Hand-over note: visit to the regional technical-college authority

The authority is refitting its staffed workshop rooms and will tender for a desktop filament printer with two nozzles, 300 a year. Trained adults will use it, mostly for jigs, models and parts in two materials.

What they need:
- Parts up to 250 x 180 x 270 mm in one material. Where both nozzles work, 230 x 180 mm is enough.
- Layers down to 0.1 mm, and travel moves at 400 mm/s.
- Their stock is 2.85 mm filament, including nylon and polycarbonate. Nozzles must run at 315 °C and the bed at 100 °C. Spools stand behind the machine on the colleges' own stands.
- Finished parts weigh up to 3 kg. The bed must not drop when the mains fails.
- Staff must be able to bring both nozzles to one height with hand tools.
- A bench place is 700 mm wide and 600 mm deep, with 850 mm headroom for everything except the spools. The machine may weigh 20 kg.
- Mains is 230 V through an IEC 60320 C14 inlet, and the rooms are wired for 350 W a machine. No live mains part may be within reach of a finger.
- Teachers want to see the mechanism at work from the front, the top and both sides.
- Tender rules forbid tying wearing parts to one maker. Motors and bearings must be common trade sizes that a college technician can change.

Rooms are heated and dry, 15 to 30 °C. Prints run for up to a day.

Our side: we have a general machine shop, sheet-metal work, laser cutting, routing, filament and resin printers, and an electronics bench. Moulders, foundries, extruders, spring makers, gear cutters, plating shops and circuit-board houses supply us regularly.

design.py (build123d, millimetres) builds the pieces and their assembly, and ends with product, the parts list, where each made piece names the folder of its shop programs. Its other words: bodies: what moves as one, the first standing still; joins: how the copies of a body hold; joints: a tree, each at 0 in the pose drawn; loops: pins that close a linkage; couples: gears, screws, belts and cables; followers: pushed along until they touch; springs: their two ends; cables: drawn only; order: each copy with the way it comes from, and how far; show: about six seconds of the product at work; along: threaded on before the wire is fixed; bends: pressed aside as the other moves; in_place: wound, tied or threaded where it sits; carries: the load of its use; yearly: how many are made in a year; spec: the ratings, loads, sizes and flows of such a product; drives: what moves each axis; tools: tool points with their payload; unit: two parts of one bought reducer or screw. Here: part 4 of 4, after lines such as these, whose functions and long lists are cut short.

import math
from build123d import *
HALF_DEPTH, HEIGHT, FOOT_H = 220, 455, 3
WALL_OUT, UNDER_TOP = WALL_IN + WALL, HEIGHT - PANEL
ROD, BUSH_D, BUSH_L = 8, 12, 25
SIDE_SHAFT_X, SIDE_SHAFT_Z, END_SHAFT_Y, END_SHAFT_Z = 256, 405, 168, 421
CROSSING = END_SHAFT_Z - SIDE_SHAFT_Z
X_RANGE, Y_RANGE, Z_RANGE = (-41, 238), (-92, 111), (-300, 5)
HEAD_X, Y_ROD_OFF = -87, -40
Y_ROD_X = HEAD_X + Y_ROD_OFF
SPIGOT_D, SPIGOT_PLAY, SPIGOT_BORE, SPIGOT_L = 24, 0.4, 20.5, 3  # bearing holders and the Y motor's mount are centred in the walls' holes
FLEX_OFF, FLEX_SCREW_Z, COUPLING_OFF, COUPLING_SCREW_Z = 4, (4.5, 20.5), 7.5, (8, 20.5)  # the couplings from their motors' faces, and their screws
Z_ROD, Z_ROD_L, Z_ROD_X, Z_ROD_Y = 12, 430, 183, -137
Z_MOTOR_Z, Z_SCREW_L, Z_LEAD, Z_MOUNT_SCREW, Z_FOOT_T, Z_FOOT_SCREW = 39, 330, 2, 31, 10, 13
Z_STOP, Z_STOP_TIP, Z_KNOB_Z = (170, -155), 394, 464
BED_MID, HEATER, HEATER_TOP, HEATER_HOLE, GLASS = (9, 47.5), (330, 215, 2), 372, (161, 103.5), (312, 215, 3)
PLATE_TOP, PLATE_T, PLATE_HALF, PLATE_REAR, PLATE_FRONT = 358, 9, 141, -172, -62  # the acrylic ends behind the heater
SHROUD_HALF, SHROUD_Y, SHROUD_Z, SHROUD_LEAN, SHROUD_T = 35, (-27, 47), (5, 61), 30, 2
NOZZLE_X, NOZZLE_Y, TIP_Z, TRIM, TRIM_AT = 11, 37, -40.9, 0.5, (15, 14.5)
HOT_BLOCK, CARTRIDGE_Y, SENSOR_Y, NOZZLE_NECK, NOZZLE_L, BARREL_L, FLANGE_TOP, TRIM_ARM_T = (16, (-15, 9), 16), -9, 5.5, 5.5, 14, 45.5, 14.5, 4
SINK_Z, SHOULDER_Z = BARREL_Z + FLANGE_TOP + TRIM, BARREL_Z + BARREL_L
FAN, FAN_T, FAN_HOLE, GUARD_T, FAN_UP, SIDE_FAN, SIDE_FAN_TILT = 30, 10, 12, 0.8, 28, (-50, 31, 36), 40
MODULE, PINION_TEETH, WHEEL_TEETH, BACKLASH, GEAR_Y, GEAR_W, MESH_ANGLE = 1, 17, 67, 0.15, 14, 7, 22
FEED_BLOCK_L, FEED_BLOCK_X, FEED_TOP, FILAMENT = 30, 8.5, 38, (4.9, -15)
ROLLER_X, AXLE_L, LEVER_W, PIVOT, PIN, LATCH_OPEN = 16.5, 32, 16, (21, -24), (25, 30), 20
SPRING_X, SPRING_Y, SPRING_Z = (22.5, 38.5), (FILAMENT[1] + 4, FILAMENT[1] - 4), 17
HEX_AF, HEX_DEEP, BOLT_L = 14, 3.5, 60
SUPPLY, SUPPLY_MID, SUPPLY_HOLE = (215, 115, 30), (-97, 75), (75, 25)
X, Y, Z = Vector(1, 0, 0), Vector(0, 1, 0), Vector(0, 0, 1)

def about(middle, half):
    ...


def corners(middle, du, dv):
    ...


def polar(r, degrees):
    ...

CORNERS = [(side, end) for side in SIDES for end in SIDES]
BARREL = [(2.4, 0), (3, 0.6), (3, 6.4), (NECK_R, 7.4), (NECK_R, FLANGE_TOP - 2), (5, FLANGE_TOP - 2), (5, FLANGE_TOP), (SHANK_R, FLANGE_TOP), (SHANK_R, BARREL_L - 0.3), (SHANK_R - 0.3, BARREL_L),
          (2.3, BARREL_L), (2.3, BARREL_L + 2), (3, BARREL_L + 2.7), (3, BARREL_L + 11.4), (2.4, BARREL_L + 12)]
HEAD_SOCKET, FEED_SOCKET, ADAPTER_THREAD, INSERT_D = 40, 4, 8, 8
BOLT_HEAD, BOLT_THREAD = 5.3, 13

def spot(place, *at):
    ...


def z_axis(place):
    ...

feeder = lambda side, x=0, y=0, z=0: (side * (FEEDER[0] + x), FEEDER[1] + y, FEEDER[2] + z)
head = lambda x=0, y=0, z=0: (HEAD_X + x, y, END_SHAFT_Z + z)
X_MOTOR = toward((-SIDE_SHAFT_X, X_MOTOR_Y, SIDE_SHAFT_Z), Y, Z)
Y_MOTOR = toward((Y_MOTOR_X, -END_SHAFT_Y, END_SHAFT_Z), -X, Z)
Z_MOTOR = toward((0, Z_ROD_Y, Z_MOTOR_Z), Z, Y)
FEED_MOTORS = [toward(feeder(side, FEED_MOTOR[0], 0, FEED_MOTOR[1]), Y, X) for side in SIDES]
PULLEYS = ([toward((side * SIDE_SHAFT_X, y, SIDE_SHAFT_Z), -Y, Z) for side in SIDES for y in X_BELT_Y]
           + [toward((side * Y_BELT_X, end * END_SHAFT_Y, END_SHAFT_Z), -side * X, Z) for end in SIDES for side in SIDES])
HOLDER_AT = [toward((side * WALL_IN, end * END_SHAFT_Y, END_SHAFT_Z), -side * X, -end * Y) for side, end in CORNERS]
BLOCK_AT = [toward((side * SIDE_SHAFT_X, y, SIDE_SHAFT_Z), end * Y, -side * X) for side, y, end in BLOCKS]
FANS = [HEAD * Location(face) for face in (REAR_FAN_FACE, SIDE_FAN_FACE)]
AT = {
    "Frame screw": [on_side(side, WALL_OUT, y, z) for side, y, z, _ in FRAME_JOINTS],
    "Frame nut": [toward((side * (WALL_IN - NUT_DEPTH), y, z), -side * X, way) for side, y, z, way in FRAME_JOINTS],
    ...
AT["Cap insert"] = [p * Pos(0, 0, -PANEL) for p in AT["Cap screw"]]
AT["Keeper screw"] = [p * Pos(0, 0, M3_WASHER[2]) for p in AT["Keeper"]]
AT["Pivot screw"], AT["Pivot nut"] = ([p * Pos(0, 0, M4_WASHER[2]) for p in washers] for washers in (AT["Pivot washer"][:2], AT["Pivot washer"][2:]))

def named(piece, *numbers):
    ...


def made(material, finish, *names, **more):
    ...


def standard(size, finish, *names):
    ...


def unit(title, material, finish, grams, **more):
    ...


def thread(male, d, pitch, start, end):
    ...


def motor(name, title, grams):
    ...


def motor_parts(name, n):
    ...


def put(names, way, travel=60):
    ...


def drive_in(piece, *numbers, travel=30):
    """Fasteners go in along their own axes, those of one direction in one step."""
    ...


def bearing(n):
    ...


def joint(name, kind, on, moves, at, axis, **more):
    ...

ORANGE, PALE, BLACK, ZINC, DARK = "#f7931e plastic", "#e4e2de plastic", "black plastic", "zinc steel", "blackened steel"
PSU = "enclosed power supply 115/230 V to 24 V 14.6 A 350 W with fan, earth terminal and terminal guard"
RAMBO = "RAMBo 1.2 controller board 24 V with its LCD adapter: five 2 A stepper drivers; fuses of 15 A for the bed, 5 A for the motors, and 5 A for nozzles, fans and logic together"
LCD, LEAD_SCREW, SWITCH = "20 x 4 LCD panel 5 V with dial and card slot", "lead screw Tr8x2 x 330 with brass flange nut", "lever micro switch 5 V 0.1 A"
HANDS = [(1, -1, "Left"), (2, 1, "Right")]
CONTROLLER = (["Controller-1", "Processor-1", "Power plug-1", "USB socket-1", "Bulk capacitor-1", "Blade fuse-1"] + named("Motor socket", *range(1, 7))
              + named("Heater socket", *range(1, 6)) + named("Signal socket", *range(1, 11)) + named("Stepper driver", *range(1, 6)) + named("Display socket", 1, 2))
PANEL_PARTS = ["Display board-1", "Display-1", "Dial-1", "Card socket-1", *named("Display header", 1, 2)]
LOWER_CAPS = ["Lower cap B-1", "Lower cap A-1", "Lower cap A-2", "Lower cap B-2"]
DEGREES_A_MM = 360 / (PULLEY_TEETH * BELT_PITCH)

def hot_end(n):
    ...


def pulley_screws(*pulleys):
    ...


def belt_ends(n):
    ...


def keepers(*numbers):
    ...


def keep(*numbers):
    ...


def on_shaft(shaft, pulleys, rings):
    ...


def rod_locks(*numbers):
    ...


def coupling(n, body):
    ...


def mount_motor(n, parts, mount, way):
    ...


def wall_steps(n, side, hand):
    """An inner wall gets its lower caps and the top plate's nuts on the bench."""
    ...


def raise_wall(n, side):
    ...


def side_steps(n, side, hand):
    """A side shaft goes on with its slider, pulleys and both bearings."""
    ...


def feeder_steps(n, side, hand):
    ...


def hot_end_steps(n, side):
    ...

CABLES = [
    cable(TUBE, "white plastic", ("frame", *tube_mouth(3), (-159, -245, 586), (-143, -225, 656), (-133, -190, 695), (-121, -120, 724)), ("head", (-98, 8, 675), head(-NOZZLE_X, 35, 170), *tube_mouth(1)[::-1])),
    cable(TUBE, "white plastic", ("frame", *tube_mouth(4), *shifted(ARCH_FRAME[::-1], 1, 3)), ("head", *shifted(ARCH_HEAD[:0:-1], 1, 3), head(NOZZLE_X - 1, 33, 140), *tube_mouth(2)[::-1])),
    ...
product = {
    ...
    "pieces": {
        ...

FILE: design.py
        **made("ASA", "#3a3a3c plastic", "Carriage", "Bushing spacer"),
        **made("ASA", "white plastic", "Feeder adapter", "Head adapter"),
        **made("hardened shaft steel", "steel", "End shaft", "Left shaft", "Right shaft", "X rod", "Y rod", "Z rod"),
        **made("aluminium 6063-T6", "aluminium", "Bed beam", "Bed rail"),
        **made("aluminium 6061-T6", "aluminium", "Heat sink", "Trim arm"),
        **made("aluminium 6061-T6", "aluminium", "Heater block", threads=[thread(False, 6, 1, (0, 0, 0), (0, 0, HOT_BLOCK[2]))]),
        **made("stainless steel 303", "stainless steel", "Heat break", threads=[thread(True, 6, 1, (0, 0, 0), (0, 0, BARREL[3][1])), thread(True, 6, 1, (0, 0, BARREL_L + 2), (0, 0, BARREL[-1][1]))]),
        **made("brass C360", "brass", "Nozzle", threads=[thread(True, 6, 1, (0, 0, NOZZLE_NECK + 1.5), (0, 0, NOZZLE_L))]),
        **made("stainless steel 303", "stainless steel", "Toothed bolt", threads=[thread(True, ROD, 1.25, (0, 0, -BOLT_L), (0, 0, BOLT_THREAD - BOLT_L))]),
        **made("PA6", "#ece6d2 plastic", "Pinion", "Feed wheel"),
        **made("stainless steel 304", "stainless steel", "Bed spring", "Idler spring", "Trim spring", "Knob spring"),
        **made("FR4", "#b3202f plastic", "Heater plate"),
        **standard("ISO4762 M4x20", ZINC, "Frame screw", "Top screw", "Cap bolt", "Block screw"),
        **standard("ISO4762 M3x10", DARK, "Cap screw", "Motor screw"),
        **standard("INSERT M3x4", "brass", "Cap insert"),
        **standard("CLINCH M3", ZINC, "Levelling nut"),
        **standard("FOOT 20x3", "black rubber", "Foot"),
        **standard("TAPPING 3.5x13", ZINC, "Floor screw", "Hanging screw"),
        **standard("TAPPING 3.5x16", DARK, "Holder screw"),
        **standard("TAPPING 3.5x19", DARK, "Arm screw", "Rail screw", "Pad screw"),
        **standard("TAPPING 2.9x16", DARK, "Clamp screw"),
        **standard("TAPPING 2.9x13", DARK, "Bracket screw", "Housing screw", "Hanger screw", "Adapter screw", "Inlet screw"),
        **standard("TAPPING 2.9x9.5", DARK, "Z nut screw", "Duct screw"),
        **standard("TAPPING 2.2x16", ZINC, "Fan screw"),
        **standard("TAPPING 2.2x6.5", DARK, "Keeper screw"),
        **standard("TAPPING 2.2x13", DARK, "Switch screw"),
        **standard("ISO4762 M2x12", DARK, "Y switch screw"),
        **standard("ISO4762 M3x8", DARK, "Cord screw", "Cover screw"),
        **standard("ISO4762 M3x12", DARK, "Sink screw"),
        **standard("ISO4762 M3x16", DARK, "Rod screw", "Tie screw"),
        **standard("ISO4762 M3x20", ZINC, "Board screw"),
        **standard("ISO4762 M3x20", DARK, "Levelling screw"),
        **standard("ISO4762 M3x45", DARK, "Tension screw"),
        **standard("ISO4032 M3", ZINC, "Tension nut", "Rod nut", "Tie nut"),
        **standard("ISO4762 M4x10", ZINC, "Supply screw"),
        **standard("ISO7380 M4x20", ZINC, "Beam screw", "Tower screw"),
        **standard("ISO4762 M4x40", DARK, "Y mount screw"),
        **standard("ISO4762 M4x45", DARK, "Trim screw"),
        **standard("ISO4762 M4x50", DARK, "Pivot screw"),
        # Set screws in metal get a drop of threadlocker, heat-proof on the hot ends; not the second barrel screw, which is slackened to trim its nozzle.
        **standard("ISO4026 M3x3", DARK, "Cartridge screw"),
        **standard("ISO4026 M3x4", DARK, "Pulley screw"),
        **standard("ISO4026 M3x5", DARK, "Pinion screw"),
        **standard("ISO4026 M4x4", DARK, "Coupling shaft screw"),
        **standard("ISO4026 M4x6", DARK, "Coupling motor screw", "Barrel screw"),
        **standard("ISO4032 M5", ZINC, "Z stop nut"),
        **standard("ISO10511 M4", ZINC, "Frame nut", "Cap nut", "Pivot nut", "Top nut", "Mount nut", "Plate nut"),
        **standard("ISO7089 M3", ZINC, "Keeper"),
        **standard("ISO7089 M4", ZINC, "Pivot washer"),
        **standard("ISO7040 M8", ZINC, "Bolt nut"),
        **standard("ISO2338 8x32", "steel", "Roller axle"),
        **standard("ISO2338 4x50", "steel", "Latch pin"),
        **standard("DIN6799 5", DARK, "Tube clip"),
        **standard("BEARING 608", "steel", "Outer ring", "Inner ring"),
        **motor("Axis motor", "NEMA 17 stepper motor, 40 long, 1.8 deg, 1.5 A, 0.4 N m", (75, 150, 60)),
        **motor("Z motor", "NEMA 17 stepper motor, 34 long, 1.8 deg, 1.3 A, 0.28 N m", (70, 110, 45)),
        **motor("Feed motor", "NEMA 17 stepper motor, 48 long, 1.8 deg, 1.7 A, 0.44 N m", (75, 200, 85)),
        "Slider bush": unit("sintered bronze bush 8 x 12 x 25", "bronze", "bronze", 11),
        "X bushing": unit("LM8UU linear ball bushing", "steel", "steel", 13),
        "Y bushing": unit("LM8LUU linear ball bushing", "steel", "steel", 27),
        "Z bushing": unit("LM12UU linear ball bushing", "steel", "steel", 36),
        "Pulley": unit("GT2 timing pulley, 20 teeth, bore 8", "aluminium", "aluminium", 5, threads=[thread(False, 3, 0.5, (*polar(8, a), 7.5), (*polar(4, a), 7.5)) for a in (0, 90)]),
        "X belt": unit("GT2 timing belt 6 wide, cut to 1054", "rubber", "black rubber", 10),
        "Y belt": unit("GT2 timing belt 6 wide, cut to 702", "rubber", "black rubber", 7),
        "Coupling": unit("rigid shaft coupling 5 to 8, 16 x 25", "aluminium", "aluminium", 11, threads=[thread(False, 4, 0.7, (8, 0, z), (r, 0, z)) for z, r in zip(COUPLING_SCREW_Z, (2.5, 4))]),
        "Flexible coupling": unit("helical beam coupling 5 to 8, 19 x 25", "aluminium", "aluminium", 14, threads=[thread(False, 4, 0.7, (9.5, 0, z), (r, 0, z)) for z, r in zip(FLEX_SCREW_Z, (2.5, 4))]),
        "Z screw": unit(LEAD_SCREW, "stainless steel", "stainless steel", 105),
        "Z nut": unit(LEAD_SCREW, "brass", "brass", 12),
        "Z stop knob": unit("four-lobed knob with M5 x 70 stud", "PA6", BLACK, 22, threads=[thread(True, 5, 0.8, (0, 0, 0), (0, 0, Z_STOP_TIP - Z_KNOB_Z))]),
        "Home switch": unit(SWITCH, "PBT", BLACK, 2),
        "Switch lever": unit(SWITCH, "stainless spring steel 301", "stainless steel", 0.2, flexible=True),
        "Glass": unit("borosilicate glass 312 x 215 x 3, edges ground", "glass", "clear", 450),

        "Bed clip": unit("stainless spring clip for 5 mm beds", "stainless steel", "stainless steel", 0.7, flexible=True),
        "Bed sensor": unit("NTC thermistor 100 k, 300 C", "glass", "#b9772a plastic", 0.1),
        "Bed cut-out": unit("thermal fuse 152 C 15 A", "ceramic", "white plastic", 1.5),
        "Bed mat": unit("self-adhesive heat-bed insulation, foil-faced glass wool 6 thick, 200 C, cut to 308 x 198", "glass wool", "aluminium", 45),
        "Lead clip": unit("self-adhesive flat cable clip 20 x 20", "PA6", "white plastic", 1.2),
        "Strain relief": unit("snap-in strain relief bush for a 7.5 mm cable, 10 mm hole, 2 mm panel", "PA6", "#2a2b2e plastic", 0.6),
        "Tube end": unit("PTFE guide tube 6.35 x 3.2, cut to length and grooved for its clips", "PTFE", "white plastic", 1),
        "Adapter insert": unit("knurled heat-set insert M6 x 8, for an 8 mm hole", "brass", "brass", 1.8, threads=[thread(False, 6, 1, (0, 0, 0), (0, 0, -ADAPTER_THREAD))]),
        "Cord clamp": unit("nylon loop clamp for an 8 mm cord", "PA6", BLACK, 0.7),
        "Grommet": unit("push-in rubber grommet, bore 15, for a 20 mm hole in a 6 mm panel", "rubber", "black rubber", 2),
        "Cartridge": unit("heater cartridge 6 x 20, 24 V 40 W", "stainless steel", "stainless steel", 3),
        "Nozzle sensor": unit("M3 stud thermistor 100 k, 350 C", "brass", "brass", 0.8, threads=[thread(True, 3, 0.5, (0, 0, 0), (0, 0, -6))]),
        "Fan": unit("fan 30 x 30 x 10, 24 V 1.5 W, 8 m3/h", "PBT", BLACK, 7),
        "Fan guard": unit("wire finger guard 30", "steel", "chrome", 1.5),
        "Supply case": unit(PSU, "aluminium", "#a9b4b8 paint", 290, threads=[thread(False, 4, 0.7, (x, y, 0), (x, y, 5)) for x, y in corners((0, 0), *SUPPLY_HOLE)]),
        "Supply works": unit(PSU, "FR4", BLACK, 440),
        "Supply terminals": unit(PSU, "PBT", BLACK, 30),
        "Controller": unit(RAMBO, "FR4", "#17492f paint", 45),
        "Motor socket": unit(RAMBO, "PBT", BLACK, 1),
        "Heater socket": unit(RAMBO, "PBT", BLACK, 2),
        "Signal socket": unit(RAMBO, "PBT", BLACK, 0.4),
        "Display socket": unit(RAMBO, "PBT", BLACK, 1),
        "Stepper driver": unit(RAMBO, "epoxy", BLACK, 0.1),
        "Processor": unit(RAMBO, "epoxy", BLACK, 0.6),
        "Power plug": unit(RAMBO, "PBT", BLACK, 16),
        "USB socket": unit(RAMBO, "steel", "steel", 4),
        "Bulk capacitor": unit(RAMBO, "aluminium", "aluminium", 4),
        "Blade fuse": unit(RAMBO, "PA6", "#2a6fd0 plastic", 2),
        "Display board": unit(LCD, "FR4", "#123a28 paint", 35),
        "Display": unit(LCD, "glass", "#1d3c8f plastic", 60),
        "Display header": unit(LCD, "PBT", BLACK, 1),
        "Card socket": unit(LCD, "steel", "steel", 0.5),
        "Dial": unit(LCD, "steel", "steel", 5),
        "Dial knob": unit("push-on knob 20 for a 6 mm shaft", "ABS", BLACK, 3),
        "Board spacer": unit("nylon spacer 3.2 x 6 x 12.7", "PA6", "white plastic", 0.3),
        "Inlet": unit("IEC 60320 C14 inlet with slow 8 A fuse and two-pole rocker switch, 250 V", "PA6", BLACK, 30),
    },
    "bodies": {
        "frame": [],
        "x bridge": ["Y rod-1", "Rear slider-1", "Front slider-1", *named("Slider bush", 3, 4), *keepers(3, 4), *rod_locks(3, 4), *belt_ends(3), *belt_ends(4)],
        "y bridge": ["X rod-1", *named("Y slider", 1, 2), *named("Slider bush", 1, 2), *keepers(1, 2), *rod_locks(1, 2), *belt_ends(1), *belt_ends(2)],
        "head": ["Carriage-1", *named("X bushing", 1, 2), "Bushing spacer-1", "Y bushing-1", *keepers(5, 6), "Heat sink-1", *named("Sink screw"), "Barrel screw-1", *hot_end(1), "Head housing-1", *named("Housing screw"), "Fan duct-1",
                 "Duct screw-1", *named("Fan", 1, 2), *named("Fan guard", 1, 2), *named("Fan screw"), "Trim spring-1", "Strain relief-1"],
        "trimmed nozzle": [*hot_end(2), "Trim arm-1"],
        "trim screw": ["Trim screw-1"],
        "barrel lock": ["Barrel screw-2"],
        "left shaft": [*on_shaft("Left shaft-1", (1, 2), (5, 6)), *coupling(1, "Flexible coupling-1"), "Axis motor rotor-1"],
        "right shaft": on_shaft("Right shaft-1", (3, 4), (7, 8)),
        "rear shaft": [*on_shaft("End shaft-1", (5, 6), (1, 3)), *coupling(2, "Flexible coupling-2"), "Axis motor rotor-2", "Stop sleeve-1"],
        "front shaft": on_shaft("End shaft-2", (7, 8), (2, 4)),
        "bed": ["Left arm-1", "Right arm-1", *named("Z bushing", 1, 2, 3, 4), *keepers(7, 8), "Bed plate-1", "Bed beam-1", "Nut tower-1", "Z nut-1", *named("Z nut screw"), *named("Arm screw"), *named("Beam screw"),
                *named("Tower screw"), *named("Plate nut"), *named("Bed rail", 1, 2), *named("Rail screw"), *named("Levelling nut"), *named("Bed spring", 1, 2, 3, 4), *named("Levelling screw"),
                "Heater plate-1", "Bed mat-1", "Glass-1", *named("Bed clip", 1, 2, 3, 4), "Bed sensor-1", "Bed cut-out-1", "Lead clip-1", "Home switch-3", "Switch lever-3", *named("Switch screw", 3, 4)],
        "z screw": ["Z screw-1", *coupling(3, "Coupling-1"), "Z motor rotor-1"],
        "z stop": ["Z stop knob-1"],
        **{name: parts for n, side, hand in HANDS for name, parts in {
            f"bolt {n}": [f"Toothed bolt-{n}", f"Feed wheel-{n}", f"Bolt nut-{n}", f"Shaft spacer-{8 + n}", *named("Inner ring", 7 + 2 * n, 8 + 2 * n)],
            f"pinion {n}": [f"Pinion-{n}", f"Pinion screw-{n}", f"Feed motor rotor-{n}"],
            f"latch {n}": [f"{hand} latch-1", *named("Idler spring", 2 * n - 1, 2 * n)],
            f"idler {n}": [f"Idler lever-{n}", f"Roller axle-{n}", f"Inner ring-{12 + n}"],
            f"roller {n}": [f"Outer ring-{12 + n}"],
            f"pin {n}": [f"Latch pin-{n}", f"Pin knob-{n}"]}.items()},
    },
    "joins": [
        *[[f"Foot-{n}", cap, "glue"] for n, cap in enumerate(LOWER_CAPS + named("Floor pad", 1, 2), 1)],
        *[[f"Adapter insert-{n}", f"Head adapter-{n}", "press"] for n in (1, 2)],
        *[[f"Cap insert-{n}", cap, "press"] for n, cap in enumerate(named("Upper cap", 1, 2, 3, 4) + ["Lower cap B-1", "Upper cap-1", "Lower cap A-1", "Upper cap-2", "Lower cap A-2", "Upper cap-3", "Lower cap B-2", "Upper cap-4"], 1)],
        *[[f"Outer ring-{n}", seat, "press"] for n, seat in enumerate(named("Bearing holder", 1, 2, 3, 4) + named("Bearing block", 1, 2, 3, 4) + 2 * ["Left housing-1"] + 2 * ["Right housing-1"], 1)],
        *[[f"Inner ring-{n}", shaft, "press"] for n, shaft in enumerate(named("End shaft", 1, 2, 1, 2) + 2 * ["Left shaft-1"] + 2 * ["Right shaft-1"] + named("Toothed bolt", 1, 1, 2, 2) + named("Roller axle", 1, 2), 1)],
        *[[f"Slider bush-{n}", slider, "press"] for n, slider in enumerate(("Y slider-1", "Y slider-2", "Rear slider-1", "Front slider-1"), 1)],
        *[[nut, rail, "press"] for nut, rail in zip(named("Levelling nut"), named("Bed rail", 1, 1, 2, 2))],
        *[[bushing, "Carriage-1", "press"] for bushing in ("X bushing-1", "X bushing-2", "Y bushing-1")],
        *[[f"Z bushing-{n}", arm, "press"] for n, arm in enumerate(2 * ["Left arm-1"] + 2 * ["Right arm-1"], 1)],
        *[[f"{a}-{n}", f"{b}-{n}", "press"] for a, b in (("Z rod", "Z rod foot"), ("Roller axle", "Idler lever")) for n in (1, 2)],
        *[[f"Latch pin-{n}", f"Pin knob-{n}", "glue"] for n in (1, 2)], ["Stop sleeve-1", "End shaft-1", "press"],
        *[[clip, part, "clamp"] for clip in named("Bed clip", 1, 2, 3, 4) for part in ("Glass-1", "Heater plate-1")],
        ["Bed sensor-1", "Heater plate-1", "glue"], ["Bed cut-out-1", "Heater plate-1", "glue"],  # with heat-proof silicone
        ["Bed mat-1", "Heater plate-1", "glue"], ["Lead clip-1", "Bed plate-1", "glue"], ["Lead clip-2", "Rear wall-1", "glue"], ["Dial knob-1", "Dial-1", "press"],
        *[[grommet, "Rear wall-1", "snap"] for grommet in named("Grommet", 1, 2)], ["Strain relief-1", "Head housing-1", "snap"],
        *[[part, "Controller-1", "solder"] for part in CONTROLLER[1:]], *[[part, "Display board-1", "solder"] for part in PANEL_PARTS[1:]],
        *[[f"Tube clip-{n}", f"Tube end-{n}", "snap"] for n in (1, 2, 3, 4)],
    ],
    "joints": [
        joint("x", "slide", "frame", "x bridge", (Y_ROD_X, -END_SHAFT_Y, END_SHAFT_Z), X, range=X_RANGE),
        joint("y", "slide", "frame", "y bridge", (SIDE_SHAFT_X, 0, SIDE_SHAFT_Z), Y, range=Y_RANGE),
        joint("head", "slide", "y bridge", "head", head(), X),
        joint("z", "slide", "frame", "bed", (Z_ROD_X, Z_ROD_Y, PLATE_TOP), Z, range=Z_RANGE),
        joint("left shaft", "hinge", "frame", "left shaft", X_MOTOR.position, Y),
        joint("right shaft", "hinge", "frame", "right shaft", PULLEYS[2].position, Y),
        joint("rear shaft", "hinge", "frame", "rear shaft", Y_MOTOR.position, -X),
        joint("front shaft", "hinge", "frame", "front shaft", PULLEYS[6].position, -X),
        joint("z screw", "hinge", "frame", "z screw", Z_MOTOR.position, Z),
        joint("z stop", "screw", "frame", "z stop", (*Z_STOP, UNDER_TOP), Z, pitch=0.8, range=[-720, 720], holds_by=["Knob spring-1", "Z stop knob-1"]),  # the range it is set in; it has no stop and can be screwed right out
        joint("barrel lock", "screw", "head", "barrel lock", AT["Barrel screw"][1].position, X, pitch=0.7, range=[0, 3960], comes_out=True),
        joint("nozzle trim", "slide", "head", "trimmed nozzle", head(NOZZLE_X, NOZZLE_Y), Z, range=about(0, TRIM), after={"barrel lock": 180}, holds_by=["Barrel screw-2", "Heat break-2"]),
        joint("trim screw", "screw", "trimmed nozzle", "trim screw", head(*TRIM_AT, SHOULDER_Z), Z, pitch=0.7, range=[-250, 3600], comes_out=True, after={"barrel lock": 180}, holds_by=["Trim screw-1", "Head housing-1"]),
        *[j for n, side, hand in HANDS for j in (
            joint(f"feed {n}", "hinge", "frame", f"bolt {n}", feeder(side), -side * Y),
            joint(f"pinion {n}", "hinge", "frame", f"pinion {n}", FEED_MOTORS[n - 1].position, -side * Y),
            joint(f"pin {n}", "slide", "frame", f"pin {n}", feeder(side, PIN[0], 0, PIN[1]), -Y, range=[0, 45], comes_out=True),
            joint(f"latch {n}", "hinge", "frame", f"latch {n}", feeder(side, PIVOT[0], -25, PIVOT[1]), side * Y, range=[0, LATCH_OPEN], after={f"pin {n}": 45}, holds_by=[f"Latch pin-{n}", f"{hand} latch-1"]),
            joint(f"idler {n}", "hinge", f"latch {n}", f"idler {n}", feeder(side, PIVOT[0], FILAMENT[1], PIVOT[1]), side * Y, range=[0, 3], holds_by="load"),
            joint(f"roller {n}", "hinge", f"idler {n}", f"roller {n}", feeder(side, ROLLER_X, FILAMENT[1]), Y))],
    ],
    "loops": [{"between": ["x bridge", "head"], "type": "slot", "at": list(head(Y_ROD_OFF, 10, -CROSSING)), "axis": [0, 0, 1], "along": [0, 1, 0]}],
    "couples": [
        {"follows": "left shaft", "drive": "x", "ratio": DEGREES_A_MM, "between": ["Pulley-1", "Belt clamp-3"], "belt": "X belt-1"},
        {"follows": "right shaft", "drive": "left shaft", "between": ["Pulley-4", "Pulley-2"], "belt": "X belt-2"},
        {"follows": "rear shaft", "drive": "y", "ratio": DEGREES_A_MM, "between": ["Pulley-6", "Belt clamp-2"], "belt": "Y belt-2"},
        {"follows": "front shaft", "drive": "rear shaft", "between": ["Pulley-7", "Pulley-5"], "belt": "Y belt-1"},
        {"follows": "z screw", "drive": "z", "ratio": -360 / Z_LEAD, "between": ["Z screw-1", "Z nut-1"], "unit": True},
        *[{"follows": f"pinion {n}", "drive": f"feed {n}", "ratio": -WHEEL_TEETH / PINION_TEETH, "between": [f"Pinion-{n}", f"Feed wheel-{n}"]} for n in (1, 2)],
    ],
    "followers": [{"joint": "nozzle trim", "between": ["Trim screw-1", "Head housing-1"], "toward": -1}],
    "bends": [["Switch lever-1", "Rear slider-1"], ["Switch lever-2", "Y slider-2"], ["Switch lever-3", "Z stop knob-1"]],
    "springs": [
        {"copy": "Trim spring-1", "from": ["trimmed nozzle", head(*TRIM_AT, SHOULDER_Z + TRIM_ARM_T)], "to": ["head", head(*TRIM_AT, SHROUD_Z[1] - SHROUD_T)]},
        {"copy": "Knob spring-1", "from": ["frame", (*Z_STOP, HEIGHT)], "to": ["z stop", (*Z_STOP, Z_KNOB_Z)]},
        *[{"copy": f"Idler spring-{2 * n - 1 + k}", "from": [f"idler {n}", feeder(side, SPRING_X[0], y, SPRING_Z)], "to": [f"latch {n}", feeder(side, SPRING_X[1], y, SPRING_Z)]}
          for n, side, _ in HANDS for k, y in enumerate(SPRING_Y)],
    ],
    # Holding torque over the pulley's pitch radius, through the screw at 30% efficiency, or through the gears; rated is two thirds of it.
    "drives": [
        {"joint": "x", "by": ["Axis motor stator-1", "Axis motor rotor-1"], "rated": 40, "peak": 60, "speed": 400},
        {"joint": "y", "by": ["Axis motor stator-2", "Axis motor rotor-2"], "rated": 40, "peak": 60, "speed": 400},
        {"joint": "z", "by": ["Z motor stator-1", "Z motor rotor-1"], "rated": 175, "peak": 260, "speed": 8},
        *[{"joint": f"feed {n}", "by": [f"Feed motor stator-{n}", f"Feed motor rotor-{n}"], "rated": 1.0, "peak": 1.5, "speed": 490} for n in (1, 2)],
    ],
    "tools": [{"on": "Nozzle-1", "at": head(-NOZZLE_X, NOZZLE_Y, TIP_Z), "payload_kg": 0}, {"on": "Glass-1", "at": (*BED_MID, HEATER_TOP + GLASS[2]), "payload_kg": 3}],
    "carries": [{"on": ["Glass-1"], "newtons": 30}],
    # Mains, 115 or 230 V: inlet, slow 8 A fuse and two-pole rocker (the only stop: it cuts drives and heaters), a cord of three 1 mm2 cores to the supply, whose case is earthed.
    # The cord's sheath ends inside the inlet's liner and inside the terminal cover.
    # 24 V, 14.6 A: three pairs from the supply to the controller's plug, for the bed (its two lowest poles; 9.9 A cold, 7.4 A hot, 1.5 mm2, fuse 15 A),
    # for nozzles, fans and logic (2 x 1.7 + 0.4 = 3.8 A, fuse 5 A) and for the motors (1.5 A, fuse 5 A). The nozzles are switched on once the bed is warm; the controller then caps the bed at 80% power.
    # 5 V, 0.5 A: from the controller's regulator, for the thermistors, the switches, and the display, dial and card on two leads of ten cores.
    # Motors X, Y, Z, feeder 1 and 2: one 2 A driver each, by a four-core lead of 0.35 mm2. They have no brakes and no encoders.
    # Bed heater (through its thermal fuse), two cartridges, two fans: one switched output each. Three thermistors, three home switches: one input each, by two cores.
    # The bed works at up to 120 C; with its output stuck on it would pass 152 C, where its fuse opens. The nozzles have only the controller's watch on their thermistors.
    # Belts and nozzles have no guards; the hangers shut in the feeders' gears, except toward the inside above the rear wall.
    "cables": CABLES,
    "order": [
        {"group": "z drive", "steps": [*mount_motor(3, motor_parts("Z motor", 1), "Z motor mount-1", Z), put("Coupling-1", Z), *drive_in("Coupling motor screw", 3)]},
        {"group": "rear", "steps": [
            {"put": ["Rear wall-1"]}, put("Inlet liner-1", -Y), put("Inlet box-1", -Y), *drive_in("Inlet screw", 3, 4), put("Inlet-1", -Y), *drive_in("Inlet screw", 1, 2),
            put(named("Grommet", 1, 2), -Y, 20), put("Lead clip-2", Y), put(named("Tie nut"), Y, 20), put(["Supply case-1", "Supply works-1", "Supply terminals-1"], -Y), *drive_in("Supply screw"),
            put("Terminal cover-1", -Y), *drive_in("Cover screw"), put(named("Cord clamp", 1, 2), -Y), *drive_in("Cord screw"),
            put(named("Board spacer", 1, 2, 3, 4), -Y), put(CONTROLLER, -Y), *drive_in("Board screw", 1, 2, 3, 4, travel=80)]},
        {"group": "front", "steps": [{"put": ["Front wall-1"]}, put(named("Board spacer", 5, 6, 7, 8), -Y), put(PANEL_PARTS, -Y), *drive_in("Board screw", 5, 6, 7, 8), put("Dial knob-1", Y)]},
        {"group": "base", "steps": [
            {"put": ["Floor-1"]}, put(named("Z rod foot", 1, 2), Z), *drive_in("Floor screw"), put("@z drive", Z), put(named("Floor pad", 1, 2), -Z), *drive_in("Pad screw"), put(named("Foot", 5, 6), -Z),
            put("@rear", Z), *drive_in("Tie screw")]},
        *[step for hand in HANDS for step in wall_steps(*hand)],
        {"put": ["@base"]}, put("@front", Z), *raise_wall(1, -1), put(named("Z rod", 1, 2), Z),
        *[{"group": f"arm {n}", "steps": [{"put": [f"{hand} arm-1"]}, put(f"Z bushing-{2 * n - 1}", Z, 70), put(f"Z bushing-{2 * n}", Z), *keep(6 + n)]} for n, _, hand in HANDS],
        {"group": "heater", "steps": [{"put": ["Heater plate-1"]}, put(["Bed sensor-1", "Bed cut-out-1"], -Z), put("Bed mat-1", -Z)]},
        *[{"group": f"rail {n}", "steps": [{"put": [f"Bed rail-{n}"]}, *drive_in("Levelling nut", 2 * n - 1, 2 * n)]} for n in (1, 2)],
        {"group": "bed", "steps": [
            {"put": ["Bed plate-1"]}, put(["Bed beam-1", "Nut tower-1"], Z), *drive_in("Beam screw"), *drive_in("Tower screw"), *drive_in("Plate nut"), put("Lead clip-1", -Z),
            put("@arm 1", -Z, 80), put("@arm 2", -Z, 80), *drive_in("Arm screw"), put("@rail 1", Z), put("@rail 2", Z), *drive_in("Rail screw"),
            put(["Home switch-3", "Switch lever-3"], -Y), *drive_in("Switch screw", 3, 4), put(named("Bed spring", 1, 2, 3, 4), Z), put("@heater", Z), *drive_in("Levelling screw"),
            put("Glass-1", Z), put(named("Bed clip", 1, 2), -Y, 20), put(named("Bed clip", 3, 4), Y, 20)]},
        put("@bed", Z, 140), put(["Z screw-1", "Z nut-1"], Z, 340), *drive_in("Z nut screw"), {"put": ["Coupling shaft screw-3"], "path": [[0, 150, 0], [0, 0, 120], [0, 250, 0]]},
        hot_end_steps(1, -1), hot_end_steps(2, 1),
        *[{"group": f"adapter {n}", "steps": [{"put": [f"Head adapter-{n}"]}, put(f"Adapter insert-{n}", -Z)]} for n in (1, 2)],
        {"group": "hot ends", "steps": [{"put": ["Heat sink-1"]}, put("@hot end 1", -Z), put("@hot end 2", -Z), *drive_in("Barrel screw"), put("Trim arm-1", Z), put("@adapter 1", Z), put("@adapter 2", Z)]},
        {"group": "head", "steps": [
            {"put": ["Carriage-1"]}, put("X bushing-1", X, 80), put("Bushing spacer-1", X), put("X bushing-2", X), put("Y bushing-1", -Y), *keep(5, 6), put("@hot ends", Y), *drive_in("Sink screw"), put("Trim spring-1", Z), put("Head housing-1", Z, 80),
            *drive_in("Housing screw"), put("Strain relief-1", Z, 20), *drive_in("Trim screw", travel=50), put("Fan duct-1", -X), *drive_in("Duct screw"),
            *[put(f"{part}-{n}", z_axis(FANS[n - 1])) for n in (1, 2) for part in ("Fan", "Fan guard")], *drive_in("Fan screw")]},
        *[{"group": f"holder {n}", "steps": [{"put": [f"Bearing holder-{n}"]}, put(bearing(n), z_axis(place))]} for n, place in enumerate(HOLDER_AT, 1)],
        *[{"group": f"block {n}", "steps": [{"put": [f"Bearing block-{n}"]}, put(bearing(4 + n), -z_axis(place))]} for n, place in enumerate(BLOCK_AT, 1)],
        {"group": "gantry", "steps": [
            {"put": ["@head"]}, put("Y rod-1", Y, 260), put("Rear slider-1", -Y, 80), put("Front slider-1", Y), put("Rod nut-3", X), put("Rod nut-4", -Z), put(named("Slider bush", 3, 4), X), *keep(3, 4),
            put(named("End shaft", 1, 2), -X, 360), put("Stop sleeve-1", -X), put(named("Pulley", 5, 7), -X), put(named("Pulley", 6, 8), X), *drive_in("Pulley screw", *pulley_screws(5, 6, 7, 8)),
            *[step for n, (side, _) in enumerate(CORNERS, 1) for step in (put(f"Shaft spacer-{n}", side * X), put(f"@holder {n}", side * X))], put("Flexible coupling-2", X), *drive_in("Coupling shaft screw", 2)]},
        # The walls set the shafts apart; only then are the cross rods locked in their sliders.
        {"put": ["@gantry"], "path": [[SPIGOT_L + 1, 0, 0], [0, 0, 100]]}, *drive_in("Holder screw", 1, 2, 3, 4), *raise_wall(2, 1), *drive_in("Holder screw", 5, 6, 7, 8), *drive_in("Rod screw", 3, 4),
        {"group": "y drive", "steps": mount_motor(2, motor_parts("Axis motor", 2), "Y motor mount-1", -X)},
        put("@y drive", X), *drive_in("Y mount screw", travel=45), *drive_in("Mount nut", 11, 12, travel=12), *drive_in("Coupling motor screw", 2),
        *[step for hand in HANDS for step in side_steps(*hand)],
        {"group": "x drive", "steps": [*mount_motor(1, motor_parts("Axis motor", 1), "X motor mount-1", Y), put("Flexible coupling-1", Y), *drive_in("Coupling motor screw", 1)]},
        put("@x drive", -Y, 90), *drive_in("Block screw", 9, 10), *drive_in("Mount nut", 9, 10, travel=12), *drive_in("Coupling shaft screw", 1),
        put("X rod-1", X, 560), *drive_in("Rod screw", 1, 2),
        {"put": named("X belt", 1, 2) + named("Y belt", 1, 2), "in_place": "threaded"}, put(named("Belt clamp", 1, 2, 3, 4), Z), *drive_in("Clamp screw"),
        {"put": named("Belt anchor", 1, 2), "path": [[0, 8, 0], [-7.2, 0, 0], [0, 0, 40]]}, {"put": named("Belt anchor", 3, 4), "path": [[8, 0, 0], [0, 7.2, 0], [0, 0, 40]]},
        *drive_in("Tension nut", 1, 2, 3, 4, travel=12), *[put(f"Tension nut-{n}", way, 20) for n, way in zip((5, 6, 7, 8), (X, -X, Y, Y))], *drive_in("Tension screw", travel=48),
        put("Switch bracket-1", Z), *drive_in("Bracket screw"), put(["Home switch-1", "Switch lever-1"], Z), *drive_in("Switch screw", 1, 2), put(["Home switch-2", "Switch lever-2"], X, 20), *drive_in("Y switch screw", travel=15),
        put(["Left rod holder-1", "Right rod holder-1"], Z), put("Z stop nut-1", Z), put(named("Edge rail", 1, 2), Z), put("Top plate-1", Z), *drive_in("Top screw"), *drive_in("Hanging screw", 1, 2, 3, 4),
        put("Knob spring-1", Z), put("Z stop knob-1", Z, 80),
        *[step for feeding in HANDS for step in feeder_steps(*feeding)], put("@feeder 1", -Y), put("@feeder 2", -Y), *drive_in("Hanging screw", 5, 6, 7, 8),
        *[step for n, (side, _) in enumerate(CORNERS, 1) for step in (
            {"group": f"cap {n}", "steps": [{"put": [f"Upper cap-{n}"]}, *drive_in("Cap insert", n, 4 + 2 * n)]}, put(f"@cap {n}", side * X, 90))],
        put("Outer wall-1", -X), put("Outer wall-2", X), *drive_in("Cap screw"),
        put(named("Tube end", 1, 2, 3, 4), Z, 30), put(named("Tube clip", 1, 2), Y, 20), put(named("Tube clip", 3, 4), X, 30),
    ],
    "show": [
        {"move": {"x": 30, "y": -60, "z": 4.7}, "seconds": 0.7},
        {"move": {"x": 200, "feed 1": 200}, "seconds": 0.9}, {"move": {"y": 80, "feed 1": 360}, "seconds": 0.8},
        {"move": {"x": 0, "feed 2": 230}, "seconds": 0.9}, {"move": {"y": -60, "feed 2": 390}, "seconds": 0.8},
        {"move": {"z": -220, "x": 220, "y": 100}, "seconds": 1.9},
    ],
    "spec": {"grams": 18000, "size": [606, None, None], "volts": 230, "watts": 350, "hot": {"Cartridge-1": 315, "Cartridge-2": 315},
             "flows": [{"of": "air", "bar": 0, "in": spot(FANS[1], 0, 0, -3), "out": head(-31, SIDE_FAN[1], -34), "bore": 4}]},
}
